**Product**
A pocketable folding camera quadcopter, flown from a handset with live video on a phone.

**Who it is for**
Beginners and teenagers. We supply a toy chain that reopens prices each season and charges returns back to us.

**Volume and cost**
- 100,000 a year
- Aim: US$15 ex works with battery, without handset

**Flight**
- Take-off mass 154 g
- 13 minutes (0.22 h) a charge, at 28 W mean and 3.7 V nominal
- Rotor speed 9,500 rpm at most
- Holds its position indoors, without satellite signals
- Senses obstacles ahead, behind and on both sides; a hand can replace the sensing unit without tools

**Size**
- Folded, with blades: within 180 × 135 × 90 mm
- Flying, with blades turning: within 320 × 320 mm

**Camera**
- Tilts from the handset, from straight ahead to straight down
- Stays 8 mm clear of flat ground at every angle

**Use and abuse**
- Outdoors, in dry weather
- 500 flights, folded after each, with only batteries and blades replaced
- Takes 10 N at any motor, up, down or in the direction that opens the arm
- The user changes a blade with a small screwdriver, and the battery by hand; the battery can't go in wrongly

**Must fit**
- Our USB Micro-B charging lead, 5 V, 1 A
- Our clip-on blade guards. Their tongues need an opening at the outer end of each arm, 6 mm high, 5.1 mm wide at the bottom and 4.5 mm at the top
- Battery to IEC 62133 and UN 38.3

**Open**
Materials, processes and suppliers.

---

**Rotors that fly at 280 mm and pack at 118**

The flight time comes first. 28 W for 0.22 h is 6.2 Wh. I take a 3.7 V, 2.0 Ah pouch cell: 7.4 Wh, of which a flight uses 83 %. It weighs 40 g, a quarter of the mass allowed.

Large, slow rotors save power, since ideal hover power falls in proportion to diameter. With 130 mm rotors, 154 g needs 5.2 W in theory; with 100 mm it would need 30 % more. The motors stand 150 mm apart across and 140 mm fore and aft, so the discs clear each other by 10 mm and the whole spans 280 × 270 mm.

Folding decides the layout. A long arm hinged at the body's side, 27 mm from the centreline, would be about 51 mm long. Folded back from y = 53 mm, its pod would pass the middle of the body by 11 mm and hit the pod from the other end. So I put fixed triangular braces on the body and hinge a short arm, 34 mm to the motor, at each tip. Each arm turns 120° to lie along the body, and the pods end 11 mm apart.

One-piece rotors fail here. The folded motors stand 38 mm apart in line, so 130 mm rotors clash lengthwise, and laid crosswise they clash over the body, where the motors are 91 mm apart. Each blade therefore turns on its own shoulder screw, 5 mm from the rotor axis. Spin pulls it straight, and a user changes it with one screw. At 9,500 rpm a blade of about 0.6 g, centred 33 mm out, pulls with 20 N (0.0006 × 0.033 × 995²). The blade's neck beside the eye, about 6 mm², carries that at some 3 MPa, a tenth of its yield. Polypropylene suits it, since it bends in a strike where a stiffer plastic chips.

**Motors**

Brushed motors cost less, but 500 flights are 110 hours and worn brushes come back as returns. I buy 1503 brushless outrunners and drive the blades directly. At 3,200 rpm/V they give 3 N mm per ampere, so 4 A gives 12 N mm against the 7 I allow at full speed. Four of them draw 16 A; the cell gives 20 A. To win back some cost, all four drivers sit on the main board, with no speed sensors.

**Keeping an arm open**

The motor's reaction tries to fold its arm, with 12 N mm at 4 A and perhaps 33 in a step of the throttle. A moulded spring finger would be the cheapest detent, but plastic under constant load creeps. I use a steel coil spring behind an acetal pawl, which drops into a notch in the arm's hub at each end of the swing. The spring has a rate of 9.8 N/mm and is pressed in by 1.7 mm, so it gives 17 N. I estimate a hold of 80 N mm.

The hub turns on a 5.2 mm tube of the lower frame. A spigot of the upper frame goes down the tube, and one screw draws them together, so the pivot is held at both ends.

10 N at the motor puts 290 N mm on the arm where it leaves the hub. The section modulus there is about 32 mm³, which gives 9 MPa, and ABS, which yields at about 40, takes that easily. The open stop is harder: it bears only 4.9 mm from the hinge, so it sees 10 × 34 / 4.9 = 69 N. I make the brace tips solid there.

**The shell**

At 100,000 a year every plastic piece is injection moulded, nearly all in ABS. Glass-filled nylon would be stiffer, but the price aim is against it and the stresses don't ask for it. Walls are 0.9 to 1.0 mm on the covers, 1.15 on loaded flats and 1.5 along the arms.

Pieces part through the centres of their round openings (lamps, camera trunnions, infrared emitters), so the moulds need almost no slides; only the turret's snap barbs want them. One foot serves all four arms. One pawl, turned over, serves both hands of arm, and one pair of cheek mouldings serves both sides of the camera. The arms do need two hands, because notches and lead way must face the side that each folds to.

**Camera and sensing**

The camera hangs under the nose between two drum-shaped cheeks. A 1.7 g servo sits inside the housing and turns it against a horn held in one cheek. The camera, some 6 g with its weight within 10 mm of the axis, needs under 0.6 N mm; the servo is rated at 8 and peaks at 15. The axis is 20.5 mm up and nothing swings more than 10.4 mm below it, so at least 10 mm stays clear of the ground. A second camera in the belly looks down, to hold position.

Obstacle sensing goes in a turret on the canopy, with four infrared emitters and one receiver. The centre lines of the front and rear beams pass between the rotors. Level side beams would strike the blades, so those emitters look up by 15°, and their centre lines pass about 7 mm over the blades. The turret snaps into a keyed port, and its pins plug straight into the main board.

**Battery and leads**

A bare pouch in a child's hand is out. The cell, with its own protection circuit, lies in a hard case with the charger and a Micro-B socket, and has 1.4 mm over it for tape and swelling. The case slides in at the tail. Its two lower edges are cut off, as the belly's are, so it enters one way up, and a moulded latch holds it. An XT30 connector carries the current; its 15 A rating covers the mean of 7.5 A and its 30 A peak rating covers the 16 A.

Three 28 AWG leads run from each motor through the hollow arm, past the pivot and in a loose loop into the brace, where a squeezed silicone sleeve takes any pull. The tilting camera's leads leave through a hollow trunnion. As the drone flies only in dry weather, floor and belly can have open cooling slots.

**Assembly and service**

The lower frame takes cheeks, camera and belly, then the arms, sleeves, pawls and springs from above, then the video module and main board. Motor leads are soldered from above. The upper frame closes it with eight screws from below, and button, canopy, turret, blades and battery follow. A new motor means opening the shell and soldering, which I accept as workshop work.

**Check against the brief**

- Mass 154 g: missed. I add up about 177 g. The mouldings must lose 23 g; where, and at what cost in stiffness, has to be worked out, and any rest is a question to the buyer.
- 13 minutes at 28 W and 3.7 V: missed at 177 g, if 28 W is right for 154 g: 28 × (177 / 154)^1.5 = 34.5 W, or 7.6 Wh in 0.22 h, and the cell holds 7.4.
- 9,500 rpm: to be tested. The motor's no-load speed is 11,800 rpm at 3.7 V, so the controller counts the commutations and caps it at 9,500.
- Folded size: met, 158 × 118 × 80 mm with blades laid along the arms, within 180 × 135 × 90.
- Flying size: met, 280 × 270 mm, within 320 × 320.
- Camera: 90° of tilt and 10 mm of ground clearance against 8, met.
- Position hold, obstacle sensing, handset control and live video: to be tested. The turret pulls out by hand at about 5 N, met.
- 10 N at a motor: to be tested. The arm's beam is safe on paper; the hub, cut for leads, and the short stop are the doubtful places, and their stresses have to be worked out first.
- 500 flights: to be tested. The motor leads flex at about 2 mm radius in each fold, and I expect them to go first. A break in the air drops the drone, so they are of extra-fine strand. Its strain has still to be worked out, and the loop widened if 500 folds are too many.
- Battery change: met. A thumb frees the latch. The cut edges stop the case upside down; tail first, its latch guards do, 2.6 mm deep where the belly leaves 0.2. Blade change: met. A small screwdriver does it. Thread lock would have to be renewed each time, and without it a blade can fly off, so the screw has a nylon locking patch instead, and each spare blade comes with a new screw.
- Blade guards: met; the opening is 6 mm high, 5.1 mm wide at the bottom and 4.5 at the top. Charging lead: met; the Micro-B socket sits on the charging board, both for 5 V, 1 A, and its mouth lies 0.2 mm inside the case's tail, so that the plug goes right in.
- Battery standards: to be tested on the finished pack.
- Dry outdoor use: not shown. The slots rule out rain, and how hot cell and drivers run in summer has to be measured.
- US$15: not costed; all parts have to be priced before release. ABS, shared mouldings, few slides and drivers on one board serve it.

The lighter mouldings aren't in the model below yet. They, the open sums and the tests hold up its release:

1. Work out the stresses in hub and stop and the strain in the motor leads, lighten the mouldings, and price all parts.
2. Then time a flight, measure the rotor speed and the heat, try position hold, obstacle sensing and the radio links, put 10 N on each motor, and spin the rotors and fold the arms for 500 flights.
3. Have the finished pack tested to IEC 62133 and UN 38.3.

design.py (build123d, millimetres) builds the pieces and their assembly, and ends with product, the parts list, where each made piece names the folder of its shop programs. Its other words: bodies: what moves as one, the first standing still; joins: how the copies of a body hold; joints: a tree, each at 0 in the pose drawn; after: joints that move first; holds_by: the pair that keeps a setting, or hand, or load; stops: copies that meet at the end of a range; followers: pushed along until they touch; springs: their two ends; cables: drawn only; order: each copy with the way it comes from, and how far; show: about six seconds of the product at work; comes_out: pulls right out; limbs: a latch, tab or flap that bends as part of its piece; yearly: how many are made in a year; spec: the ratings, loads, sizes and flows of such a product; drives: what moves each axis; balances: it walks, flies, swims or balances. Part 1 of 3:

FILE: design.py
"""Folding brushless camera quadcopter. The nose points to -y; the origin lies on the floor amid the rotors."""
import math
from functools import cache

from build123d import *


# ---------------------------------------------------------------- general
WALL, THIN, STOUT, RIB, DRAFT = 1.0, 0.9, 1.15, 1.3, 1.5  # THIN: covers; STOUT: flats that carry load, and low ribs at their roots; RIB: tall ones
PILOT, CLEAR, BOSS, COUNTERBORE, GRIP = 1.1, 1.6, 3.2, 3, 4.6  # for 1.4 x 5 tapping screws
LEAD_IN, PEG = 0.3, 1.4  # a locating peg goes into a hole of CLEAR
SEAM = 42  # where the upper and the lower frame meet

# ---------------------------------------------------------------- arms, pods and feet
HINGE_X, HINGE_Y, ARM_LENGTH, ARM_ANGLE, FOLD = 45.5, 53, 34, 30, 120
ARM_HALF, ARM_SEAM, ARM_TOP, ARM_CHAMFER = 4.8, 39.4, 46.5, 0.7
ARM_WALL = 1.5  # the open beam takes the twist of a knock on motor or foot
# The pivot is one tube of the lower frame; a spigot of the upper frame goes down it and takes a 1.4 x 6 screw
PIVOT, PIVOT_PLAY, PIVOT_BOTTOM, PIVOT_TOP = 5.2, 0.2, ARM_SEAM - 0.05, ARM_TOP + 0.2
SPIGOT, SPIGOT_PLAY, SPIGOT_END, HINGE_SEAT, HINGE_SCREW = 2.95, 0.15, 41.5, 40.4, 6
# The motor's leads pass the pivot on the side that the arm folds to; the side that meets the stop is solid
WIRE_WAY, WIRE_WAY_TOP = [(0, 0), (5.8, 0), (5.8, 3.2), (4.2, 3.2), (1.2, 3.8), (0.3, 3.8), (-0.3, 4.4), (-2.8, 2.2)], 41.6
# They leave by a slot in the hub. The wall that they loop round as the arm folds ends level with the pivot, with broken edges
WIRE_SLOT = [(0, 0), (0, 4.5), (1, 5.5), (-3.6, 5.5), (-5.4, 4), (-1.9, -0.2)]
POD = [(13.3, 0), (11.6, 6.2), (6, 11), (-2.5, 12.4), (-8.7, 11.5), (-14.2, 8.7), (-16.3, 5), (-17, 0)]
POD_BOTTOM, POD_TOP, POD_RIM = 30, 47.6, 1.1
COLLAR, COLLAR_TOP, MOTOR_SEAT, COLLAR_SLOTS = 21, 55, 52.5, 8
SOCKET_HALF, SOCKET_TOP, SOCKET_BACK = 2.6, 45.4, 9.2  # takes the forked tongue of a blade guard, whose barbs catch behind the wall
LEG_X, LEG_TOP, LEG_TIP, LEG_FLUTES = -0.8, 19.6, 9.4, 8
FOOT_SCREWS, FOOT_LIP = [(-13, 4.3, POD_BOTTOM), (8.7, -4.8, ARM_SEAM - STOUT)], (-2.5, 11.15)  # one each side of the leg, with the height of its seat
LEAD_HOLE = (-7.6, 0)

# ---------------------------------------------------------------- 1503 outrunner and blades
BELL, BELL_BOTTOM, BELL_TOP, BELL_PLATE = 17.6, 55.4, 62.5, 2.1
STATOR, STATOR_Z, STATOR_HEIGHT, TEETH, POLES, AIR_GAP = 15, 56.1, 3, 9, 12, 0.2
SHAFT, BEARING, BEARING_WIDTH, TUBE = 1.5, 4, 2, 5.2
BASE, BASE_HEIGHT, BASE_CIRCLE = 13, 2, 9  # two M1.6 on a 9 mm circle
PIN_RADIUS, EYE, EYE_SEAM, EYE_HEIGHT, SHOULDER, END_PLAY = 5, 5.6, 2.7, 4.2, 2.4, 0.15
SCREW_HEAD, SCREW_HEAD_HEIGHT, SCREW_THREAD, RUN_OUT = 4.2, 1.3, 2.1, 0.45  # M1.6 thread
# A cambered aerofoil with a round nose. Its tail stays as thick as the least wall that the melt fills, and is bevelled from there to the edge
BLADE_EDGE, BLADE_TAIL, BLADE_BEVEL, BLADE_CAMBER = 0.25, 0.78, 0.4, 0.055
BLADE_SWING = (128, 136)  # back and forward from straight, until it meets the other blade's eye or screw
# From the pivot outward: leading edge across and up, trailing edge across and up, thickness
BLADE = [(1.7, 1.9, 3.5, -1.9, 2.1, 1.6), (4, 3.4, 4.2, -3.8, 1.3, 1.4), (8, 5.2, 5.1, -5.5, 0.8, 1.25), (14, 6.4, 5.8, -7.2, 0.5, 1.15),
         (20, 6.8, 6, -8.2, 0.1, 1.1), (28, 6.5, 6, -8.7, -0.1, 1.05), (36, 5.9, 5.9, -8.5, 0.4, 1), (44, 5, 5.9, -7.3, 1.8, 0.95),
         (52, 4, 5.9, -5.4, 3.6, 0.9), (58, 3.1, 5.9, -3.4, 4.7, 0.85), (60, 2.3, 5.8, -2.3, 5, 0.8)]
# Corner: side, end, the rotor's angle, each blade's swing from straight
CORNERS = {"front right": (1, -1, -28, (-12, 21)), "rear right": (1, 1, 94, (-126, -104)),
           "rear left": (-1, 1, 24, (-23, 6)), "front left": (-1, -1, 48, (-29, -11))}

# ---------------------------------------------------------------- frames
NOSE_WALL, TAIL, FLOOR, CHINE, WAIST = -60.5, 61, 32.5, 36.5, (22.4, -8.9)
TUB = [(0, NOSE_WALL), (23.4, NOSE_WALL), (26.5, -54), (26.5, -15), (WAIST[0], WAIST[1] - 1.5), (WAIST[0] - 0.6, 12), (21.6, 57), (20.4, TAIL), (0, TAIL)]
DECK = [(-64, 44), (-47.5, 44), (-44, 47.5), (-30, 49.2), (-15, 49.6), (-9, 46.2), (11, 46.2), (30, 47), (64, 47)]
DECK_OPENING = [(0, -56), (9.6, -56), (14, -35), (17, -18), (17, 0), (11, 28), (7, 54), (0, 54)]  # under the canopy
SHOULDER_PLAN, SHOULDER_TOP = [(21.4, -28.5), (28.8, -28.5), (29.7, -26), (27.5, -12.5), (21.4, -8.2)], 50.3
# Along y: inner edge across and up, crest across and up, outer edge across and up
FRONT_FIN = [(-62.3, 22.4, 47.2, 24.2, 49, 25.6, 44.5), (-57, 21.7, 49.6, 25.3, 51.8, 28.8, 45.5), (-52, 21.6, 51.4, 25.9, 53.6, 30.1, 46.5),
             (-45, 21.6, 53.2, 26.5, 55.4, 30.6, 48), (-38, 21.6, 54, 26.7, 56.2, 30.7, 48.5), (-31, 21.7, 53, 26.4, 55.3, 30.4, 48),
             (-26.3, 22, 50.7, 25.8, 52.6, 30, 47)]
REAR_FIN = [(10.5, 19.7, 44.5, 21, 46.9, 22.3, 43.6), (20, 19.3, 45.5, 22, 49.4, 23.5, 44.5), (30, 19, 46, 22.6, 52, 24.8, 45.5),
            (40, 18.9, 46.2, 22.6, 53.8, 26, 46), (50, 18.8, 46.2, 22, 54.5, 25.7, 46), (59, 18.8, 46.2, 21.2, 53.8, 23.6, 46),
            (65.3, 19.3, 46.2, 20.5, 51.8, 21.8, 46)]
CREST_HALF, CREST_HEIGHT = 0.6, 0.9
BROW = [(11.8, -69.4), (24.6, -63.1), (24.6, -59.8), (17.6, -59.8), (11.2, -66.8)]
BROW_ROOT = [(16.1, -59.6), (15.9, -60.7), (19.5, -60.7), (22.3, -62.5), (24.7, -62.5), (28.4, -56.4), (27, -55.2), (22, -59), (17.8, -58.5)]
DECK_PANELS = [[(15.9, -34), (20.4, -41), (20.4, -43), (14.9, -43)], [(17.7, -34.4), (20.6, -38.9), (20.6, -16), (19.6, -16), (19.6, -23)],
               [(14.4, 24), (18.2, 18.6), (18.2, 11), (17.3, 11), (17.3, 18.2), (14.4, 22.4)]]
DECK_STUD = (17.4, -39.6, 48.9)
BROW_PLANE, BROW_THICKNESS, BROW_PROP = Plane((24.2, -62.7, 48.7), z_dir=(-0.08, -0.2, 1)), 1.2, (12.7, -66.7)
BRACES = {-1: [(25, -55.5), (47.1, -61.1), (50.7, -57.4), (51.9, -53.6), (51, -48.9), (29.3, -28.6), (25, -28.6)],
          1: [(21.3, 52.5), (21.3, 20.3), (48.9, 45.3), (51.7, 50.4), (51.4, 54.6), (50.2, 57.4), (47.1, 61.1)]}
BRACE_RECESS = {-1: [(31, -49.6), (43.4, -51.6), (31, -38.2)], 1: [(26.3, 46.2), (26.3, 32), (43.6, 49.6)]}
BRACE_BOTTOM, BRACE_TOP, BRACE_CHAMFER, RECESS_DEPTH = 36, 49, 1.4, 1.1
MOUTH_BOTTOM, MOUTH_TOP, MOUTH_SIDE, OPEN_STOP = 38.2, 46.8, 7.4, 4.9  # the fork at each brace's tip
NOSE_DECK, NOSE_DECK_TOP = [(0, -73.2), (19, -68), (19.4, -69.7), (26.3, -64.2), (27.3, -58), (0, -58)], 38.6
NOSE_STUDS, NOSE_CORE = [(9.5, -66.6), (23.8, -63.9)], [(0, -71.6), (20.4, -66.1), (24.8, -63.2), (25, -60.8), (0, -60.8)]  # cored from below
WELL_HALF, WELL_BACK, WELL_ROOF = 16.6, -39, 38.2  # room for the camera to tilt
LAMP_X = 15.9
LAMP_HOOD, LAMP_HOOD_LENGTH, LAMP_HOOD_RAMP = 5.8, 3.5, 1  # behind each brow, the deck's wall arches over the lamp's flange
SHELL_SCREWS, SHELL_JOINT = [(23.3, -17), (12, 55.5)], 41.2
BELLY_SCREWS, BELLY_PEGS = [(22.6, -27), (22.3, 43)], [(22.6, -30.4), (-22.3, 46.4)]
SEAM_TABS = [(20.75, -5), (20.5, 7)]  # inside the waist, they keep the two frames' walls in line
FLOOR_WINDOWS = [(-11, 4.5, 11, 15), (-17, 17.5, 17, 33), (-17, 35.5, 17, 51), (-8, 50, 8, 58), (-16, -36, 16, -29), (-11, -27, 0, -17),
                 (-17, -9.5, -12.5, 7), (12.5, -9.5, 17, 7), (-6, -11, 6, -1)]  # cooling and cable ways
# Detent: a coil spring presses a pawl into one of two notches in the arm's hub. Places count from the hinge: inboard, and along the folded arm
PAWL = [(5.1, -2.9), (7, -2.9), (8.2, -0.4), (8.2, 0.6), (7, 0.6), (7, 4.6), (8.2, 4.6), (8.2, 8.6), (5.8, 11), (5.1, 8)]
PAWL_PEG_AT, PAWL_PEG, PAWL_PLAY, PAWL_EYE, PAWL_Z, PAWL_HEIGHT, PAWL_SWING = (8.2, 11), 3, 0.2, 5.6, 41.9, 4.6, 6
NOSE_TIP, NOSE_WIDTH, NOSE_HEIGHT, NOSE_STEEP, NOSE_GENTLE = 3.85, 0.7, 3.2, 65, 28
NOTCHES = (180 + ARM_ANGLE, 180 + ARM_ANGLE - FOLD)  # open and folded
# 9.8 N/mm: 17 N seated and 23 N on the rim. The steep flank holds 80 N mm before it stirs and 90 before it lets go, even without friction;
# the motor's reaction, which tries to fold the arm, is 12 N mm, and 33 in a step of the throttle. A hand folds the arm with 4 N and opens it with 3.
SPRING, SPRING_WIRE, SPRING_COILS, SPRING_FREE, SPRING_FITTED, SPRING_AT, SPRING_Z = 3.6, 0.6, 5, 8.1, 6.4, (7, 2.6), 43.7
FOLD_STOP = [(4.85, 10.4), (7.6, 10.4), (7.6, 17.4), (4.85, 15)]
# The folded arm's leads lie in a loop under the pawl: the rib under the spring starts behind the loop, and the pawl's tail rests beside it
SPRING_RIB_START, PAWL_REST = 9, [(6.2, -7), (7.5, -7), (7.5, -2.1), (6.2, -2.1)]
SLEEVE, SLEEVE_BORE, SLEEVE_LENGTH, SLEEVE_AT, SLEEVE_Z, SLEEVE_SLOT = 3, 1.5, 5, (14, 7.7), 39.95, 2.4  # squeezed onto the motor's leads

# ---------------------------------------------------------------- canopy and turret
# Along y: shoulder across and up, crease across and up, crown
CANOPY = [(-72.3, 0.7, 45.2, 0.4, 45.8, 46.1), (-69, 4.2, 44.8, 2.9, 46.6, 47.6), (-64, 8, 44.8, 5.8, 47.8, 49.6), (-57, 11.2, 45.2, 8.2, 49.8, 52.3),
          (-45, 14, 47, 10, 53, 56.7), (-33, 16, 50, 11, 55.8, 59.8), (-18, 18.6, 52, 11.5, 58.2, 61), (0, 18.6, 52, 11, 58.1, 60.3),
          (10, 16.8, 52, 10, 57.6, 59.6), (25, 13.2, 51.5, 8.6, 56.3, 58), (43, 10, 51, 7.2, 54.3, 55.8), (52, 8.7, 50, 6.2, 53.2, 54.9),
          (57.5, 7.8, 49, 5.3, 52.4, 54.1), (60.5, 6.6, 48.5, 4.3, 51.3, 52.7)]
CANOPY_SCREWS = [(17.1, -51.5, 44, 45.2), (13.2, 38.6, 47, 49)]  # with the heights of the deck and of the ear
CANOPY_PEGS = [(13.7, -52.6, 44), (-11.6, 42.4, 47)]  # under two ears
CANOPY_EARS = [[(9, -55.5), (18, -54.8), (20.2, -52.6), (20.2, -50), (18, -48.2), (11, -48.2)], [(9, 31), (13, 32.5), (15.8, 36.5), (15.8, 42), (9.5, 48), (7, 48)]]
PORT_Y, PORT, PORT_SEAT, PORT_TOP, PORT_BOTTOM = -16, 9.4, 13, 61.4, 52.5
PORT_KEY, PORT_KEY_DEPTH = 1.2, 1.3  # a rib down the port lets the turret in one way only
PORT_PLAY, PLUG_TIP, PLUG_BORE, PLUG_SLIT, PLUG_SLIT_ANGLE, PLUG_BARB = 0.2, 50.9, 6.9, 1.5, 34, 0.4  # two snap arms hold the turret
TURRET_Z, TURRET_HALF, TURRET_RADIUS = 68.5, 11.4, 5.5
TURRET = [(-16.8, TURRET_HALF, TURRET_RADIUS), (7.6, TURRET_HALF, TURRET_RADIUS), (16.8, 9.6, 4)]  # from the port: half width, radius
TURRET_END, TURRET_SCREWS, TURRET_SCREW_Z = 16.5, [(4.6, -6.8), (-4.6, 6.8)], 63.4
TURRET_BOARD, TURRET_BOARD_Y, TURRET_BOARD_Z = (14.6, 23.4, 0.8), -2.3, 64.5
EMITTER, EMITTER_LENGTH, EMITTER_LEG, LEAD, LEAD_PITCH = 4.4, 6.5, 2.5, 0.5, 2.54
EMITTERS = [(0, 14.8), (90, 16.3), (180, 14.8), (270, 16.3)]  # direction, reach from the port
EMITTER_RISE = 15  # the two side emitters look up, over the rotors
RECEIVER, RECEIVER_TOP = 4.6, 79.5
RECEIVER_PADS = [(x, 4) for x in (-1.6, 0, 1.6)]
# The turret plugs in: a 2 x 2 header of 2.54 pitch, with square pins 20 long, meets a socket on the main board
HEADER_PINS = [(x * LEAD_PITCH / 2, y * LEAD_PITCH / 2) for y in (1, -1) for x in (1, -1)]
HEADER_PIN, HEADER_LENGTH, HEADER_TAIL, HEADER_BODY, HEADER_SOCKET, CONTACT, CONTACT_LENGTH = 0.64, 20, 1.9, 1.5, 7.1, 1.2, 6
BUTTON_Y, BUTTON, BUTTON_FLANGE_Z, BUTTON_TOP, BUTTON_TRAVEL = 4, 5, 57.6, 60.3, 0.25  # behind the turret
BUTTON_FREE = 0.4  # between flange and canopy, so that the pieces' tolerances never hold the switch down

# ---------------------------------------------------------------- camera
TILT_Y, TILT_Z, TILT = -52.8, 20.5, 90
CHEEK_IN, CHEEK_OUT, CHEEK_RADIUS, CHEEK_CHAMFER, CHEEK_NECK = 18.2, 27, 9.3, 1.7, 4.8
CHEEK_SCREW, CHEEK_PEG, CHEEK_SLOT = 24.2, 3, (19.65, -3.2, 22.65, 3.2)  # the slot passes a four-way JST SH plug, 5 x 2.8
TRUNNION, TRUNNION_BORE, TRUNNION_END, HUB_RADIUS, HUB_END = 6, 4, 19.7, 7.7, 18  # hollow for the leads
CAMERA_BACK = [(0, -14.3), (10.4, -13.5), (15.2, -8.2), (15.2, 8.2), (13.4, 9.6), (0, 9.6)]  # about the tilt axis, looking down
CAMERA_FRONT = [(0, -13.1), (9.8, -12.35), (15.2, -6.4), (15.2, 8.2), (13.4, 9.6), (0, 9.6)]
SNOUT = [(0, -12.8), (7.6, -12.6), (8.8, -11), (8.8, 0.5), (7.6, 1.8), (0, 1.8)]
SNOUT_END, BEZEL, VISOR_SIDE, VISOR_TIP, CAMERA_EDGE, CAMERA_TOP, LENS_Y = -10.2, 1, -2.5, -4.6, 9.5, 12, -5.6
CAMERA_SCREWS, CAMERA_SCREW_Z = [(-9, 6.2), (9, 6.2)], 1.2
LENS, LENS_LENGTH, SENSOR, SENSOR_HEIGHT = 6, 1, 8, 3
SERVO, HORN = (-3.2, -3.1, 12.8, 3.1, -3.4, 10), (20.1, -5, 21.3, 5, -1.2, 1.2)  # 1.7 g servo, 16 x 6.2 x 13.4

# ---------------------------------------------------------------- belly, battery and boards
BELLY_HALF, BELLY_FRONT, BELLY_END, BELLY_BOTTOM = 20, -38, 60, 15.9
PACK_HALF, PACK_FRONT, PACK_END, PACK_BOTTOM, PACK_SEAM, PACK_TOP = 18.5, -20, 64, 17, 24.6, 32.2
PACK_KEY, PACK_LEAD_IN = 2.6, 1.2  # the lower long edges are cut off, as the belly's are, so that the pack goes in one way up
PACK_SCREWS, PACK_JOINT = [(13.8, -15.2), (13.8, 55.7)], 23.4
CELL, CELL_Y, CELL_BOARD = (33, 52, 12), 18.5, (24, 2.5, 6)  # 123352 pouch, with its protection board in front
CELL_Z = PACK_BOTTOM + THIN + CELL[2] / 2  # taped to the floor; 1.4 is left over it, for the tape and a tenth of swelling
LATCH_HALF, LATCH_THICKNESS, LATCH_ROOT, LATCH_END, LATCH_LIFT = 9, 1.05, 46.4, 61.7, 6.5  # a thumb frees it with 5 N
LATCH_Y, LATCH_BARB, LATCH_BARB_HALF, LATCH_PLAY, LATCH_RIDGE, LATCH_GUARD = 57.2, 1.1, 6, 0.25, 2.2, 2.6
PLUG_X, PLUG_WIDTH, PLUG_HEIGHT, PLUG_LENGTH, PLUG_PITCH = 6, 10.2, 5.2, 10, 5  # AMASS XT30U
PLUG_NOSE, SOCKET_BODY, PLUG_GRIP, PLUG_GRIP_DEPTH = (8.84, 6, 3.9), 4.4, 1.3, 0.4  # ribs hold both halves by their finger grips
PLUG_FACE = PACK_FRONT - 0.3  # the socket's shoulder stands proud of the pack, so that all of its nose goes in
SOCKET_GRIP_Y, PLUG_GRIP_Y = 2.9, -8
CHARGER, CHARGER_Y, CHARGER_PADS = (34.4, 14, 0.8), 55.7, [(x, -5.3) for x in (-11.6, -9.4, -7.2)]
CHARGER_Z = PACK_JOINT - CHARGER[2]
CHARGER_LAMP, FLOW_AT = 9, (-7.5, -29)
USB_SOCKET, USB_MOUTH = (7.5, 5.2, 2.5), PACK_END - 0.2  # Micro-B, on the charging board; its mouth lies in the tail's window
BOARD, BOARD_Y, BOARD_Z = (34, 76, 0.8), -2, 42.5
BOARD_TOP = BOARD_Z + BOARD[2]
BOARD_SCREWS = [(x, y) for x in (-14, 14) for y in (-13.5, 11)]
PHASE_X, PHASE_Y = (4.4, 9, 13.6), {-1: -38, 1: 34}
POWER_PADS = [(0, 20.5), (0, 11.4)]
SWITCH, SWITCH_HEIGHT, SWITCH_STEM, SWITCH_TOP = 4.5, 2.6, 2.5, 5  # TL3305B
WIFI, WIFI_AT, WIFI_SOCKETS = (22, 18, 3), (0, -6), (-7.5, -0.5)
BAROMETER, FOAM, FOAM_POCKET = (-7.5, 7), (6, 6, 3), (3.4, 3.4, 1.4)
LAMP_PADS, AERIAL_PAD = [(x, y) for x in (0.9, -0.9) for y in (-38.4, -36.6)], (10.4, 13.2)
# JST SH, side entry, under the board's two edges where the shoulders leave a finger room; the plug stands out by its last size
SIDE_SOCKET, SIDE_SOCKET_X, SIDE_SOCKET_Y = (4.25, 2.95, 2), 16.3, -23.5


# ================================================================ shape helpers
def lean(height, draft=DRAFT):
    return abs(height) * math.tan(math.radians(draft))


def polar(radius, angle):
    return radius * math.cos(math.radians(angle)), radius * math.sin(math.radians(angle))


def both(half):
    """A whole outline from its right half."""
    return half + [(-x, y) for x, y in reversed(half) if x]


def mirrored(points):
    return [(side * x, *rest) for x, *rest in points for side in (1, -1)]


def pair(*solids):
    return [*solids, *(s.mirror(Plane.YZ) for s in solids)]


def inset(points, depth):
    """An outline moved inward."""
    sense = math.copysign(1, sum(a[0] * b[1] - b[0] * a[1] for a, b in zip(points, points[1:] + points[:1])))
    moved = []
    for before, here, after in zip(points[-1:] + points, points, points[1:] + points[:1]):
        a, b = ((Vector(q) - Vector(p)).normalized() for p, q in ((before, here), (here, after)))
        step = sense * depth / (1 + a.dot(b))
        moved.append((here[0] - (a.Y + b.Y) * step, here[1] + (a.X + b.X) * step))
    return moved


def rect(x0, y0, x1, y1):
    return [(x0, y0), (x1, y0), (x1, y1), (x0, y1)]


def stack(*levels):
    """A solid with flat facets through (outline, height) levels."""
    return Solid.make_loft([Wire.make_polygon([(x, y, z) for x, y in points]) for points, z in levels], ruled=True)


def prism(points, root, tip, draft=DRAFT):
    """An outline at height root, drawn to height tip with draft."""
    return stack((points, root), (inset(points, lean(tip - root, draft)), tip))


def block(x0, y0, x1, y1, root, tip, draft=0.75):
    return prism(rect(x0, y0, x1, y1), root, tip, draft)


def post(x, y, diameter, root, tip, draft=0.75):
    """A boss or core pin that has its diameter at the tip and grows toward the root."""
    plane = Plane((x, y, root), z_dir=(0, 0, tip - root))
    if not draft:
        return Solid.make_cylinder(diameter / 2, abs(tip - root), plane)
    return Solid.make_cone(diameter / 2 + lean(tip - root, draft), diameter / 2, abs(tip - root), plane)


def peg(x, y, diameter, root, tip):
    """A post with a chamfered tip."""
    solid = post(x, y, diameter, root, tip, 0.6)
    return solid.chamfer(LEAD_IN, None, [solid.edges().sort_by(Axis.Z)[-1 if tip > root else 0]])


def lead_in(x, y, diameter, face, way):
    """The chamfer at a bore's mouth; way: into the bore."""
    return post(x, y, diameter - 0.2, face - way * 0.1, face + way * (LEAD_IN + 0.1), 45)


def rod(diameter, start, end):
    way = Vector(end) - Vector(start)
    return Solid.make_cylinder(diameter / 2, way.length, Plane(start, z_dir=way))


def across(profile, half=80):
    """A side profile (y, z), drawn out to both sides."""
    return Solid.extrude(Face(Wire.make_polygon([(-half, y, z) for y, z in profile])), (2 * half, 0, 0))


def under(plane):
    return plane * Solid.make_box(300, 300, 100, Plane((-150, -150, -100)))


def even(rows, count):
    """Rows at even steps, on curves that pass through the given ones without overshoot."""
    steps = [math.dist(a, b) for a, b in zip(rows, rows[1:])]
    rates = [[(v - u) / h for u, v in zip(a, b)] for a, b, h in zip(rows, rows[1:], steps)]
    slopes = [rates[0], *([2 * p * q / (p + q) if p * q > 0 else 0 for p, q in zip(a, b)] for a, b in zip(rates, rates[1:])), rates[-1]]
    result = []
    for i in range(count):
        s, k = i * sum(steps) / (count - 1), 0
        while k < len(steps) - 1 and s > steps[k]:
            s, k = s - steps[k], k + 1
        t, h = s / steps[k], steps[k]
        result.append([(1 + 2 * t) * (1 - t) ** 2 * a + t * (1 - t) ** 2 * h * p + t * t * (3 - 2 * t) * b + t * t * (t - 1) * h * q
                       for a, b, p, q in zip(rows[k], rows[k + 1], slopes[k], slopes[k + 1])])
    return result


def chain(*runs):
    """A closed wire: a run of two points is straight, a longer one curved; gaps between runs are bridged."""
    edges = []
    for run, following in zip(runs, runs[1:] + runs[:1]):
        points = [Vector(p) for p in run]
        if len(points) > 1:
            edges.append(Edge.make_spline(points) if len(points) > 2 else Edge.make_line(*points))
        if (points[-1] - Vector(following[0])).length > 1e-6:
            edges.append(Edge.make_line(points[-1], following[0]))
    return Wire(edges)


# ================================================================ places
def hinge_place(side, end):
    """The open arm's frame: x runs from the hinge to the motor."""
    return Pos(side * HINGE_X, end * HINGE_Y) * Rot(Z=90 - side * (90 - end * ARM_ANGLE))


def motor_place(side, end):
    return hinge_place(side, end) * Pos(ARM_LENGTH, 0)


def rotor_place(side, end, angle):
    return Pos(motor_place(side, end).position) * Rot(Z=angle)


def pin_place(side, end, angle, number):
    return rotor_place(side, end, angle + 180 * number) * Pos(PIN_RADIUS, 0, BELL_TOP)


def by_hinge(end, inboard, along):
    """A point beside a right-hand hinge."""
    return HINGE_X - inboard, end * (HINGE_Y - along)


def detent_place(side, end):
    """The pawl's frame: x runs inboard from the hinge, y along the folded arm."""
    turn = Rot(Y=180 * (side > 0)) * Rot(X=180 * (end > 0))
    return Pos(side * HINGE_X, end * HINGE_Y, PAWL_Z + PAWL_HEIGHT / 2) * turn


def spring_ends(side, end):
    """On the pawl, and on the lower frame."""
    return [[side * x, y, SPRING_Z] for x, y in (by_hinge(end, SPRING_AT[0] + length, SPRING_AT[1]) for length in (0, SPRING_FITTED))]


def at_hinges(*solids):
    """Features that are drawn in the pawl's directions, at all four hinges."""
    rear = [Pos(-HINGE_X, HINGE_Y) * solid.mirror(Plane.XZ) for solid in solids]
    return pair(*rear, *(Pos(-HINGE_X, -HINGE_Y) * solid for solid in solids))


ON_FLOOR = (Align.CENTER, Align.CENTER, Align.MIN)
DOWN, UP = Rot(0, 0, 0), Rot(180, 0, 0)  # the way a screw is driven
CAMERA_PLACE, TURRET_PLACE = Pos(0, TILT_Y, TILT_Z), Pos(0, PORT_Y, 0)


# ================================================================ upper frame
def fin(rows, depth):
    """A fin's outside (depth 0), or what lies that deep inside it."""
    rows = even(rows, 14)
    if depth:
        rows = [row for row in rows[1:-1] if row[5] - row[1] > 4.4]
    sections = []
    for k, (y, xi, zi, xc, zc, xo, zo) in enumerate(rows):
        slope = lean(1) * (1 - 2 * k / (len(rows) - 1))
        foot, neck = SEAM - 1 - depth, zc - CREST_HEIGHT
        if depth:
            xi, xo, top = xi + 1.1 * depth, xo - 1.1 * depth, neck - max(1.2, 0.32 * (neck - zi)) * depth
            crown = [[(xi - lean(zi - foot), foot)], [(xi, zi - depth)], [(xc - 0.5, top)]]
            flank, zo = (xc + 0.5, top), zo - depth
        else:
            crown = [[(xi - lean(zi - foot), foot)], [(xi, zi)], [(xc - CREST_HALF - 0.2, neck)], [(xc - CREST_HALF, zc)], [(xc + CREST_HALF, zc)]]
            flank = (xc + CREST_HALF + 0.2, neck)
        edge = (xo - lean(zo - SEAM), zo)
        bulge = (flank[0] + 0.66 * (edge[0] - flank[0]), flank[1] + 0.42 * (zo - flank[1]))
        runs = [*crown, [flank, bulge, edge], [(xo + lean(SEAM - foot), foot)]]
        sections.append(chain(*([(x, y + slope * (z - SEAM), z) for x, z in run] for run in runs)))
    return Solid.make_loft(sections)


def deck_solid(depth=0.0):
    """All that lies under the deck, lowered by depth."""
    return across(inset([*DECK, (DECK[-1][0], 20), (DECK[0][0], 20)], depth))


def brace(end, depth, face):
    """Half a brace, from the seam to its top or bottom face."""
    way = math.copysign(1, face - SEAM)
    plan, start, knee = inset(BRACES[end], depth), SEAM - way * (1.5 + depth), face - way * (BRACE_CHAMFER + 0.4 * depth)
    solid = stack((inset(plan, -lean(start - SEAM)), start), (inset(plan, lean(knee - SEAM)), knee),
                  (inset(plan, lean(knee - SEAM) + BRACE_CHAMFER - 0.6 * depth), face - way * depth * STOUT / WALL))
    if way < 0:
        return solid
    dish = inset(BRACE_RECESS[end], -0.6 * depth)
    return solid - stack((inset(dish, 0.8), face - RECESS_DEPTH - depth * STOUT / WALL), (inset(dish, -0.2), face + 0.3 - depth))


@cache
def upper_skin(depth):
    """The upper frame's bodies: tub, shoulders, fins and brace tops."""
    start = SEAM - 2 - depth
    tub = prism(inset(both(TUB), depth - lean(start - SEAM)), start, 55) & deck_solid(depth * STOUT / WALL)
    shoulder = prism(inset(SHOULDER_PLAN, depth - lean(start - SEAM)), start, SHOULDER_TOP - depth)
    return [tub, *pair(shoulder, fin(FRONT_FIN, depth), fin(REAR_FIN, depth), *(brace(end, depth, BRACE_TOP) for end in BRACES))]


def brow():
    plate = prism(BROW, SEAM, 55, 0) - under(BROW_PLANE.offset(-BROW_THICKNESS))
    root = stack((BROW_ROOT, SEAM - 0.5), ([(x - 0.1, y - 0.45) for x, y in inset(BROW_ROOT, 0.25)], 53))
    return (plate + root) & under(BROW_PLANE)


def mouths(face):
    """The room that each arm sweeps in the tip of its brace, from the seam to face."""
    way = math.copysign(1, face - SEAM)
    folded = [(Rot(Z=FOLD) * Pos(x, y)).position for x, y in ((22, MOUTH_SIDE), (9, MOUTH_SIDE), (0, ARM_HALF + 0.45))]
    behind = [polar(ARM_HALF + 0.5, 240)]
    stop = ARM_HALF + (0.2 if way < 0 else 0.12)  # the arm bears next to the fork's floor and roof, where the stop is rooted
    plan = [(0, -ARM_HALF - 0.35), (OPEN_STOP - 1.5, -stop), (OPEN_STOP, -stop), (OPEN_STOP, -9), (12, -9), (12, 14), *((p.X, p.Y) for p in folded), *behind]
    cutter = prism(plan, SEAM - way * 0.5, face, 3)
    return pair(hinge_place(1, -1) * cutter, (hinge_place(1, -1) * cutter).mirror(Plane.XZ))


def stop_blocks(face):
    """Solid corners in the tips of the braces: the open arms bear on them."""
    corner = hinge_place(1, -1) * block(0, -9, 9, 1, face, SEAM, DRAFT)
    return pair(*(solid & brace(end, WALL / 2, face) for solid, end in ((corner, -1), (corner.mirror(Plane.XZ), 1))))


def lamp_holes():
    return pair(rod(3.1, (LAMP_X, NOSE_WALL - 1, SEAM), (LAMP_X, NOSE_WALL + WALL, SEAM)), rod(4, (LAMP_X, NOSE_WALL + WALL, SEAM), (LAMP_X, NOSE_WALL + WALL + 1.1, SEAM)))


def lamp_hood():
    arch = rod(LAMP_HOOD, (LAMP_X, NOSE_WALL - 1, SEAM), (LAMP_X, NOSE_WALL + LAMP_HOOD_LENGTH, SEAM))
    return arch.chamfer(LAMP_HOOD_RAMP, None, [arch.edges().sort_by(Axis.Y)[-1]]) & prism(both(TUB), SEAM, SEAM + LAMP_HOOD)


def canopy_pilots():
    return [post(x, y, PILOT, deck + 1, deck - GRIP, 0) for x, y, deck, _ in mirrored(CANOPY_SCREWS)]


def make_upper_frame():
    hinges = mirrored([by_hinge(end, 0, 0) for end in BRACES])
    with BuildPart() as frame:
        add(upper_skin(0))
        add(pair(brow(), lamp_hood()))
        add(upper_skin(WALL), mode=Mode.SUBTRACT)
        split(bisect_by=Plane.XY.offset(SEAM), keep=Keep.TOP)
        add(prism(both(DECK_OPENING), 53, SEAM + 0.5), mode=Mode.SUBTRACT)
        add(stop_blocks(BRACE_TOP))
        add(mouths(MOUTH_TOP) + lamp_holes(), mode=Mode.SUBTRACT)
        # three louvre ribs on each shoulder
        add(pair(*(prism([(22.9, y), (22.9, y - 0.9), (27.3 + 0.4 * k, y - 4.4), (27.2 + 0.4 * k, y - 3.4)], SHOULDER_TOP - 0.3, SHOULDER_TOP + 0.4)
                   for k, y in enumerate((-10.2, -12.6, -15)))))
        # raised panels on the deck, and a ridge down the dish of each brace
        add(pair(*(prism(panel, SEAM, 52, 0) & (deck_solid(-0.4) - deck_solid(WALL / 2)) for panel in DECK_PANELS)))
        for dish in BRACE_RECESS.values():
            (x0, y0), (x1, y1), (x2, y2) = sorted(dish)
            add(pair(prism([(x0 - 0.3, (y0 + y1) / 2 - 0.9), (x2 - 1, y2 - math.copysign(0.45, y2)), (x0 - 0.3, (y0 + y1) / 2 + 0.9)], BRACE_TOP - RECESS_DEPTH - 0.3, BRACE_TOP - 0.4)))
        add([post(x, y, 2.2, z - 0.8, z + 0.5, 10) - post(x, y, 1, z + 0.6, z + 0.1, 10) for x, y, z in mirrored([DECK_STUD])])
        # thrust pads, which seat on the pivots, and the spigots that locate this frame in them
        add([post(x, y, 7.4, BRACE_TOP - WALL + 0.2, PIVOT_TOP, 3) for x, y in hinges])
        add([peg(x, y, SPIGOT, PIVOT_TOP + 0.1, SPIGOT_END) for x, y in hinges])
        # ribs that keep the pawls and their springs down, and a finger over each sleeve
        roofs, (inboard, along) = Part(pair(*(brace(end, WALL / 2, BRACE_TOP) for end in BRACES))), SPRING_AT
        add([rib & roofs for rib in at_hinges(block(inboard - 1.2, along - 0.6, inboard, PAWL_PEG_AT[1] - 2, BRACE_TOP, PAWL_Z + PAWL_HEIGHT + 0.2, 0.6),
                                              block(inboard + 2.6, along - 0.6, inboard + SPRING_FITTED - 0.4, along + 0.6, BRACE_TOP, SPRING_Z + SPRING / 2 + 0.2, 0.6),
                                              post(SLEEVE_AT[0] + 1.7, SLEEVE_AT[1], 1.6, BRACE_TOP, SLEEVE_Z + SLEEVE / 2 + 0.1))])
        # a hook behind each spring's pocket, so that both frames carry the spring's push
        back, top = inboard + SPRING_FITTED + RIB - 0.05, SPRING_Z + SPRING / 2 + 0.6
        hook = stack(*((rect(back + lead, along - 2, back + 1.7, along + 2), z) for lead, z in ((0, BRACE_TOP), (0.03, top - 0.8), (0.5, top - 1.3))))
        add([solid & roofs for solid in at_hinges(hook)])
        # bosses for the shell and canopy screws
        shell = mirrored([(*SHELL_SCREWS[0], SHOULDER_TOP), (*SHELL_SCREWS[1], DECK[-1][1])])
        add([post(x, y, BOSS, top - WALL / 2, SHELL_JOINT) for x, y, top in shell])
        add([post(x, y, BOSS, deck - WALL / 2, deck - GRIP + 0.1) for x, y, deck, _ in mirrored(CANOPY_SCREWS)])
        add([post(x, y, PILOT, SHELL_JOINT - 1, SHELL_JOINT + GRIP, 0) for x, y, _ in shell], mode=Mode.SUBTRACT)
        add([post(x, y, PILOT, SPIGOT_END - 1, HINGE_SEAT + HINGE_SCREW + 0.6, 0) for x, y in hinges] + canopy_pilots(), mode=Mode.SUBTRACT)
        add([post(x, y, CLEAR, deck + 1, deck - STOUT - 0.1, 0) for x, y, deck in CANOPY_PEGS], mode=Mode.SUBTRACT)
    return frame.part


# ================================================================ lower frame
def hull_ring(depth, z, chamfered=False):
    front = [(row[5], row[0]) for row in FRONT_FIN[1:]]
    rear = [(row[5], row[0]) for row in REAR_FIN[:-1]]
    runs = [[(26.8, NOSE_WALL), *front], [SHOULDER_PLAN[3]], [WAIST], rear, [(22.6, TAIL - max(depth, 0) * (STOUT - WALL))]]
    runs += [[(-x, y) for x, y in reversed(run)] for run in reversed(runs)]
    points = inset([p for run in runs for p in run], depth)
    if chamfered:
        points = [(x - math.copysign(3.6 if y < -10 else 1.2, x), y + lean(4) * (-1 if y > 0 else 1)) for x, y in points]
    points = iter(points)
    return chain(*([(*next(points), z) for _ in run] for run in runs))


def well(depth):
    return block(-WELL_HALF - depth, NOSE_WALL + WALL - depth / 2, WELL_HALF + depth, WELL_BACK + depth, FLOOR - 1, WELL_ROOF + depth, DRAFT)


@cache
def lower_skin(depth):
    """The lower frame's bodies: hull and brace bottoms."""
    top = SEAM + 1 + depth
    hull = Solid.make_loft([hull_ring(depth - lean(top - SEAM), top), hull_ring(depth + lean(CHINE - SEAM), CHINE + 0.4 * depth),
                            hull_ring(depth + lean(CHINE - SEAM), FLOOR + depth, True)], ruled=True)
    chin = block(-WELL_HALF - depth, NOSE_WALL - 5, WELL_HALF + depth, NOSE_WALL + 4, FLOOR - 1, CHINE + depth, DRAFT)
    return [hull - well(depth) - chin, *pair(*(brace(end, depth, BRACE_BOTTOM) for end in BRACES))]


def plug_pad(depth):
    """A hollow foot under the floor that holds the battery plug down."""
    return block(PLUG_X - 4 + depth, PLUG_FACE - 7 + depth, PLUG_X + 4 - depth, PLUG_FACE - 1.5 - depth, FLOOR + 0.5 + 2 * depth, PACK_SEAM + PLUG_HEIGHT / 2 + 0.1 + depth, DRAFT)


def screw_wells():
    """Counterbores of the hinge and shell screws, and the cores of the pawls' pegs, from below."""
    return (at_hinges(post(0, 0, COUNTERBORE, BRACE_BOTTOM - 1, HINGE_SEAT, 0.6), post(*PAWL_PEG_AT, 1.8, BRACE_BOTTOM - 1, PAWL_Z - 1.5))
            + [post(x, y, COUNTERBORE, FLOOR - 1, SHELL_JOINT - WALL) for x, y in mirrored(SHELL_SCREWS)])


def detent_seat(floor):
    """The pawl's peg, the spring's pocket with a rib under it and two ties to the pivot, and the fork that squeezes the sleeve of the motor's leads."""
    (inboard, along), half, top = SPRING_AT, SPRING / 2 + 0.1, SPRING_Z + SPRING / 2 + 0.6
    back = inboard + SPRING_FITTED
    pocket = block(inboard + 3, along - half - RIB, back + RIB, along + half + RIB, floor, top, 0.6)
    pocket -= block(inboard, along - half - 0.08, back + 0.05, along + half + 0.08, top + 0.1, floor - 0.1, 0.6)
    pocket -= stack((rect(inboard, along - half, back - 0.1, along + half), top - 0.5), (rect(inboard, along - half - LEAD_IN, back + 0.45, along + half + LEAD_IN), top + 0.1))
    fork = block(back, along + half + 0.5, back + RIB, SLEEVE_AT[1] + SLEEVE_SLOT / 2 + 1.5, floor, SEAM - 0.2, 0.6)
    fork -= block(back - 1, SLEEVE_AT[1] - SLEEVE_SLOT / 2 - 0.1, back + 3, SLEEVE_AT[1] + SLEEVE_SLOT / 2 + 0.1, SEAM, SLEEVE_Z - SLEEVE / 2, 3)
    rib = block(SPRING_RIB_START, along - RIB / 2, back + 0.5, along + RIB / 2, floor, PAWL_Z - 0.05, 0.6)
    pin = post(*PAWL_PEG_AT, PAWL_PEG + 1.2, floor, PAWL_Z) + peg(*PAWL_PEG_AT, PAWL_PEG - 0.05, PAWL_Z - 0.1, PAWL_Z + PAWL_HEIGHT - 0.2)
    ties = [block(x0, y - RIB / 2, inboard + 3.5, y + RIB / 2, floor, PIVOT_BOTTOM - 0.15, 0.6) for x0, y in ((1.5, along - 0.4), (2, along - half - RIB / 2 - 0.1))]
    return [pocket + fork + rib + ties, pin]


def make_lower_frame():
    hinges = mirrored([by_hinge(end, 0, 0) for end in BRACES])
    inside, brace_floor = FLOOR + WALL, BRACE_BOTTOM + STOUT
    with BuildPart() as frame:
        add(lower_skin(0))
        add(prism(both(NOSE_DECK), NOSE_DECK_TOP, CHINE, 8))
        add(prism(both(NOSE_CORE), CHINE - 0.1, NOSE_DECK_TOP - STOUT), mode=Mode.SUBTRACT)
        add(plug_pad(0))
        add([*lower_skin(WALL), plug_pad(WALL)], mode=Mode.SUBTRACT)
        split(bisect_by=Plane.XY.offset(SEAM), keep=Keep.BOTTOM)
        add(stop_blocks(BRACE_BOTTOM))
        add(mouths(MOUTH_BOTTOM), mode=Mode.SUBTRACT)
        # on the nose deck: studs, the feet of the fins, a shade each side of a lamp, and a prop under each brow's tip
        add([post(x, y, 2.4, NOSE_DECK_TOP - 0.5, NOSE_DECK_TOP + 0.6, 10) - post(x, y, 1.1, NOSE_DECK_TOP + 0.7, NOSE_DECK_TOP + 0.1, 10) for x, y in mirrored(NOSE_STUDS)])
        add(pair(block(22.6, -62.3, 25.6, NOSE_WALL + 0.6, NOSE_DECK_TOP - 0.5, SEAM),
                 *(across([(NOSE_WALL + 0.6, 38), (NOSE_WALL + 0.6, SEAM), (-64, SEAM), (y, 39.2), (y, 38)]) & block(x, -72, x + 1.4, -58, 37.5, 43)
                   for x, y in ((11.8, -66), (19.4, -68.6)))))
        add(pair(post(*BROW_PROP, 2, NOSE_DECK_TOP - 0.5, DECK[2][1]) & under(BROW_PLANE.offset(-BROW_THICKNESS - 0.1))))
        add(pair(block(LAMP_X - 1.6, NOSE_WALL + WALL + 1.1, LAMP_X + 1.6, NOSE_WALL + WALL + 2.1, WELL_ROOF + 0.5, SEAM - LEAD / 2)))
        add(lamp_holes(), mode=Mode.SUBTRACT)
        # pivots, the rings that the arms ride on with a web to each open stop, fold stops and detents
        add([post(x, y, 2 * ARM_HALF - 0.2, brace_floor - 0.5, PIVOT_BOTTOM) - post(x, y, 2 * ARM_HALF - 2.2, ARM_SEAM, brace_floor) for x, y in hinges])
        add([post(x, y, PIVOT, brace_floor - 0.5, PIVOT_TOP, 0.6) for x, y in hinges])
        web = hinge_place(1, -1) * prism([(0.5, -4.1), (3, -3), (OPEN_STOP - 0.1, -4), (OPEN_STOP - 0.1, -5.3), (0.5, -5.6)], brace_floor - 0.5, PIVOT_BOTTOM - 0.15)
        add(pair(web, web.mirror(Plane.XZ)))
        add(pair(*(prism([by_hinge(end, *p) for p in FOLD_STOP], brace_floor - 0.5, PAWL_Z - 0.4, 0.6) & brace(end, WALL / 2, BRACE_BOTTOM) for end in BRACES)))
        add(pair(*(prism([by_hinge(end, *p) for p in PAWL_REST], brace_floor - 0.5, PAWL_Z - 0.05, 0.6) & brace(end, WALL / 2, BRACE_BOTTOM) for end in BRACES)))
        add(at_hinges(*detent_seat(brace_floor - 0.5)))
        add([post(x, y, SPIGOT + SPIGOT_PLAY, PIVOT_TOP + 0.1, SPIGOT_END, 0.6) for x, y in hinges], mode=Mode.SUBTRACT)
        # tabs that reach over the seam
        add(pair(*(block(x - STOUT, y - 1.5, x + reach, y + 1.5, inside - 0.5, tip, 0.6) & (lower_skin(WALL / 2)[0] + block(-30, -10, 30, 10, SEAM - 1, SEAM + 3))
                   for x, y in SEAM_TABS for reach, tip in ((0.1, SEAM + 1.2), (2, SEAM - 0.2)))))
        # bosses for the board, the belly and the shell screws
        add([post(x, y, BOSS, inside - 0.5, BOARD_Z) for x, y in BOARD_SCREWS])
        add([post(x, y, BOSS, inside - 0.5, FLOOR + 4.4) for x, y in mirrored(BELLY_SCREWS)])
        x, y = SHELL_SCREWS[0]
        web = block(x, y - COUNTERBORE / 2 - 0.8, x + 6, y + COUNTERBORE / 2 + 0.8, FLOOR, CHINE + 1.5)
        add([solid & lower_skin(WALL / 2)[0] for solid in (*pair(web), *(post(x, y, COUNTERBORE + 2 * WALL, FLOOR, SHELL_JOINT) for x, y in mirrored(SHELL_SCREWS)))])
        add(screw_wells() + [post(x, y, PILOT, BOARD_Z + 1, BOARD_Z - GRIP, 0) for x, y in BOARD_SCREWS], mode=Mode.SUBTRACT)
        add([post(x, y, PILOT, FLOOR - 1, SEAM, 0) for x, y in mirrored(BELLY_SCREWS)], mode=Mode.SUBTRACT)
        add([post(x, y, CLEAR, FLOOR - 1, SEAM, 0) for x, y in hinges + mirrored(SHELL_SCREWS)], mode=Mode.SUBTRACT)
        # floor: seats of the belly and the cheeks, windows
        add([post(x, y, CLEAR, FLOOR - 1, inside + 0.2, 0) for x, y in BELLY_PEGS + mirrored([(CHEEK_SCREW, TILT_Y + step) for step in (0, CHEEK_PEG, -CHEEK_PEG)])], mode=Mode.SUBTRACT)
        add(pair(block(CHEEK_SCREW - 1.6, TILT_Y - 4.2, CHEEK_SCREW + 1.6, TILT_Y + 4.2, inside + 1.5, inside, 3)), mode=Mode.SUBTRACT)
        add([*(block(*window, inside + 0.2, FLOOR - 1) for window in FLOOR_WINDOWS), Pos(0, TILT_Y) * block(*CHEEK_SLOT, inside + 0.2, FLOOR - 1).mirror(Plane.YZ)], mode=Mode.SUBTRACT)
    return frame.part


def nose(deeper=0.0):
    """The pawl's nose, or its notch: that has the same steep flank, so that the spring presses the open arm against its stop."""
    tip, root = NOSE_TIP - deeper, PAWL[0][0] + 0.2
    steep, gentle = (1 / math.tan(math.radians(angle)) for angle in (NOSE_STEEP, NOSE_GENTLE))
    return [*((r, NOSE_WIDTH / 2 + (r - NOSE_TIP) * steep) for r in (root, tip)), *((r, -NOSE_WIDTH / 2 - (r - tip) * gentle + deeper / 2) for r in (tip, root - 0.2))]


def make_detent_pawl():
    """The same above and below its middle: turned over, it serves the arms of the other hand."""
    with BuildPart() as pawl:
        with BuildSketch():
            Polygon(*PAWL, align=None)
            with Locations(PAWL_PEG_AT):
                Circle(PAWL_EYE / 2)
                Circle((PAWL_PEG + PAWL_PLAY) / 2, mode=Mode.SUBTRACT)
        extrude(amount=PAWL_HEIGHT / 2, both=True)
        with BuildSketch():
            Polygon(*nose(), (PAWL[0][0] + 0.2, -NOSE_WIDTH), align=None)
        extrude(amount=NOSE_HEIGHT / 2, both=True)
        fillet(pawl.edges().filter_by(Axis.Z).group_by(Axis.X)[0], 0.2)
    return pawl.part


def make_detent_spring():
    with BuildPart() as spring:
        Cylinder(SPRING / 2, SPRING_FITTED, align=ON_FLOOR)
        Cylinder(SPRING / 2 - SPRING_WIRE, SPRING_FITTED, align=ON_FLOOR, mode=Mode.SUBTRACT)
    return spring.part


def make_lead_sleeve():
    with BuildPart() as sleeve:
        Cylinder(SLEEVE / 2, SLEEVE_LENGTH)
        Cylinder(SLEEVE_BORE / 2, SLEEVE_LENGTH, mode=Mode.SUBTRACT)
    return sleeve.part


# ================================================================ canopy and button
@cache
def canopy_skin(depth):
    """A crowned ridge between two slanted flanks, on upright skirts."""
    rows = CANOPY
    if depth:
        rows = [(rows[0][0] + 1.6 * depth + 1.7, *rows[1][1:]), *rows[2:-1], (rows[-1][0] - depth, *(0.35 * a + 0.65 * b for a, b in zip(rows[-2][1:], rows[-1][1:])))]
    rows, foot, sections = even(rows, 30), 36 - depth, []
    for k, (y, half, shoulder, crease, crease_z, crown) in enumerate(rows):
        before, after = rows[max(k - 1, 0)], rows[min(k + 1, len(rows) - 1)]
        taper = min(math.hypot(1, (after[1] - before[1]) / (after[0] - before[0])), 1.25)
        flank = (0.45 * crease + 0.55 * half, 0.45 * shoulder + 0.55 * crease_z)
        side = [(half + taper * lean(shoulder - foot), foot), (half, shoulder), flank, (crease, crease_z), (0, crown)]
        p = inset(both(side), depth * taper)
        p[0], p[-1] = (p[0][0], foot), (p[-1][0], foot)
        slope = lean(1) * (1 - 2 * k / (len(rows) - 1))
        sections.append(chain(*([(x, y + slope * (z - shoulder), z) for x, z in run] for run in (p[:1], p[1:4], p[3:6], p[5:8], p[8:]))))
    return Solid.make_loft(sections)


def canopy_seat():
    """What the canopy stands on: the upper frame's deck, and the nose deck ahead of it."""
    nose = [(-90, 20), (-90, NOSE_DECK_TOP + 0.1), (NOSE_WALL - 0.45, NOSE_DECK_TOP + 0.1), (NOSE_WALL - 0.15, DECK[0][1])]
    return across([*nose, *DECK[1:-1], (90, DECK[-1][1]), (90, 20)])


def port():
    """The turret's port, with its key."""
    key = block(-PORT_KEY / 2, PORT / 2 - PORT_KEY_DEPTH, PORT_KEY / 2, PORT, PORT_BOTTOM - 1, PORT_TOP + 2, 0.6)
    return TURRET_PLACE * (post(0, 0, PORT, PORT_TOP + 1, PORT_BOTTOM - 0.1, 0.6) - key)


def make_canopy():
    with BuildPart() as canopy:
        add(canopy_skin(0))
        add(pair(*(prism(ear, deck - 1, top, 6) for ear, (_, _, deck, top) in zip(CANOPY_EARS, CANOPY_SCREWS))))
        add(post(0, PORT_Y, PORT_SEAT, PORT_BOTTOM, PORT_TOP, 3))
        add(canopy_skin(WALL), mode=Mode.SUBTRACT)
        add(canopy_seat(), mode=Mode.SUBTRACT)
        add([peg(x, y, PEG, deck + 0.5, deck - 1.3) for x, y, deck in CANOPY_PEGS])
        # the turret's port and the button's guide
        add([post(0, PORT_Y, PORT + 2 * WALL, PORT_TOP - 0.5, PORT_BOTTOM), post(0, BUTTON_Y, BUTTON + 2.2, BUTTON_TOP - 0.9, BUTTON_FLANGE_Z + BUTTON_FREE)])
        add([port(), post(0, BUTTON_Y, BUTTON + 0.3, BUTTON_TOP + 1, BUTTON_FLANGE_Z - 1, 0)], mode=Mode.SUBTRACT)
        add([post(x, y, CLEAR, top + 0.1, deck - 1, 0) for x, y, deck, top in mirrored(CANOPY_SCREWS)], mode=Mode.SUBTRACT)
    return canopy.part


def make_power_button():
    """It drops loosely over the switch's stem, and rests on the stem's top."""
    seat, bore = BOARD_TOP + SWITCH_TOP, SWITCH_STEM / 2 + 0.15
    with BuildPart() as button:
        with BuildSketch(Plane.XZ):
            Polygon((0, BUTTON_TOP), (BUTTON / 2 - 0.35, BUTTON_TOP), (BUTTON / 2 - 0.03, BUTTON_TOP - 0.3), (BUTTON / 2, BUTTON_FLANGE_Z), (BUTTON / 2 + 0.9, BUTTON_FLANGE_Z),
                    (BUTTON / 2 + 0.9, BUTTON_FLANGE_Z - WALL), (bore + 1.1, BUTTON_FLANGE_Z - WALL), (bore + 0.95, seat - 1.6), (bore + LEAD_IN, seat - 1.6), (bore, seat - 1.6 + LEAD_IN),
                    (bore, seat), (0.9, seat), (0.8, BUTTON_TOP - 1.2), (0, BUTTON_TOP - 1.2), align=None)
        revolve(axis=Axis.Z)
    return button.part

# ================================================================ arm and foot
def pod_ring(depth, z):
    points = inset(POD + [(x, -y) for x, y in reversed(POD) if y], depth)
    curve = Edge.make_spline([(ARM_LENGTH + x, y, z) for x, y in points[len(POD) - 1:] + points[:len(POD) - 1]], periodic=True)
    return Wire([curve.trim(k / 6, (k + 1) / 6) for k in range(6)])


def pod(depth, face):
    """Half the pod, from its seam to its top or bottom face, with a blended rim."""
    way = math.copysign(1, face - ARM_SEAM)
    start, knee, rim = ARM_SEAM - way * (1 + depth), face - way * (POD_RIM + 0.6 * depth), POD_RIM - 0.4 * depth
    blend = [pod_ring(depth + lean(knee - ARM_SEAM) + rim - x, knee + way * z) for x, z in (polar(rim, angle) for angle in (0, 45, 90))]
    return Solid.make_loft([pod_ring(depth - lean(start - ARM_SEAM), start), *blend], ruled=True)


@cache
def arm_skin(depth):
    """Pod, collar, beam and hub; the hub is not hollow."""
    start, wall = ARM_SEAM - 1.5 - depth, depth * ARM_WALL / WALL
    half, top = ARM_HALF + lean(ARM_SEAM - start), ARM_TOP - wall
    knee, plan = top - ARM_CHAMFER * (1 - depth / 2), rect(ARM_HALF * bool(depth), wall - half, ARM_LENGTH - 10, half - wall)
    upper = inset(plan, lean(knee - start))
    beam = stack((plan, start), (upper, knee), ([(x, y - math.copysign(top - knee, y)) for x, y in upper], top))
    collar = post(ARM_LENGTH, 0, COLLAR - 0.4 - 2 * depth, POD_TOP - 2, MOTOR_SEAT - 1.2 * depth if depth else COLLAR_TOP, DRAFT)
    return [pod(depth, POD_TOP), collar, beam] + ([] if depth else [Solid.make_cone(half, half - lean(top - start), top - start, Plane.XY.offset(start))])


def handed(hand, *solids):
    return [solid if hand > 0 else solid.mirror(Plane.XZ) for solid in solids]


def arm_openings(hand):
    """The guard socket, and the way past the pivot for the motor's leads."""
    socket = block(ARM_LENGTH + 10.8, -SOCKET_HALF, ARM_LENGTH + 16, SOCKET_HALF, ARM_SEAM - 1, SOCKET_TOP, 3)
    slot = prism(WIRE_SLOT, ARM_SEAM - 1, WIRE_WAY_TOP, 3)
    return [socket, *handed(hand, slot, prism(WIRE_WAY, ARM_SEAM - 1, WIRE_WAY_TOP, 0.6))]


def outboard_boss(diameter, root, tip):
    """The outer foot screw's boss, run into the pod's wall."""
    x, y, _ = FOOT_SCREWS[1]
    web = Rot(Z=math.degrees(math.atan2(y, x))) * block(0, 0.3 - diameter / 2, 5, diameter / 2 - 0.3, root, tip)
    return Pos(ARM_LENGTH + x, y) * (post(0, 0, diameter, root, tip) + web)


def handed_arm(hand):
    """hand: 1 folds anticlockwise, seen from above; -1 has the hub's notches and lead way mirrored."""
    with BuildPart() as arm:
        add(arm_skin(0))
        add(arm_skin(WALL), mode=Mode.SUBTRACT)
        split(bisect_by=Plane.XY.offset(ARM_SEAM), keep=Keep.TOP)
        add(arm_openings(hand), mode=Mode.SUBTRACT)
        # pivot bore and detent notches
        add([post(0, 0, PIVOT + PIVOT_PLAY, ARM_SEAM - 0.1, PIVOT_TOP, 0.6), lead_in(0, 0, PIVOT + PIVOT_PLAY + 0.15, ARM_SEAM, 1)], mode=Mode.SUBTRACT)
        notch = prism(nose(0.1), PAWL_Z + (PAWL_HEIGHT - NOSE_HEIGHT) / 2 - 0.25, ARM_TOP + 0.1, -0.6).mirror(Plane.XZ)
        add(handed(hand, *(Rot(Z=angle) * notch for angle in NOTCHES)), mode=Mode.SUBTRACT)
        # the motor's seat, with cooling slots in its rim
        add(post(ARM_LENGTH, 0, COLLAR - 2.5, COLLAR_TOP + 1, MOTOR_SEAT, DRAFT), mode=Mode.SUBTRACT)
        with Locations((ARM_LENGTH, 0, COLLAR_TOP)):
            with PolarLocations(COLLAR / 2 - 0.7, COLLAR_SLOTS, 180 / COLLAR_SLOTS):
                Box(2.4, 1.2, 1, mode=Mode.SUBTRACT)
        with Locations((ARM_LENGTH, 0, MOTOR_SEAT)):
            Hole(2.2, 2)
            with Locations((0, BASE_CIRCLE / 2), (0, -BASE_CIRCLE / 2)):
                Hole(0.9, 2)
            with Locations(LEAD_HOLE):
                Box(2.4, 4, 4, mode=Mode.SUBTRACT)
        # bosses for the foot, webs that tie the pod to the beam's walls, and a rib over the guard's tongue
        x, y, seat = FOOT_SCREWS[0]
        roof = arm_skin(WALL / 2)[0] + arm_skin(WALL / 2)[1]
        web = block(ARM_LENGTH + x - 3.5, ARM_HALF - ARM_WALL + 0.1, ARM_LENGTH + x, ARM_HALF - 0.1, POD_TOP - WALL / 2, ARM_SEAM)
        rib = block(ARM_LENGTH + SOCKET_BACK, -RIB / 2, ARM_LENGTH + 13, RIB / 2, MOTOR_SEAT, SOCKET_TOP + 0.1, 0.6)
        add([solid & roof for solid in (web, web.mirror(Plane.XZ), rib, outboard_boss(BOSS - 0.2, MOTOR_SEAT, ARM_SEAM))])
        add(post(ARM_LENGTH + x, y, BOSS - 0.2, POD_TOP - WALL / 2, seat + WALL))
        add([post(ARM_LENGTH + x, y, PILOT, z, z + WALL + GRIP, 0) for x, y, z in FOOT_SCREWS], mode=Mode.SUBTRACT)
    return arm.part


def make_arm_a():
    return handed_arm(1)


def make_arm_b():
    return handed_arm(-1)


@cache
def foot_skin(depth):
    over = 1.5 * bool(depth) + 0.5
    leg = Solid.make_cone(LEG_TIP / 2 - 0.9 * depth, LEG_TOP / 2 - 1.1 * depth + over * 0.17, POD_BOTTOM + over - depth, Plane((ARM_LENGTH + LEG_X, 0, depth)))
    return [pod(depth, POD_BOTTOM), leg]


def foot_screw_well():
    x, y, seat = FOOT_SCREWS[1]
    return post(ARM_LENGTH + x, y, COUNTERBORE, POD_BOTTOM - 9, seat, 0.6)
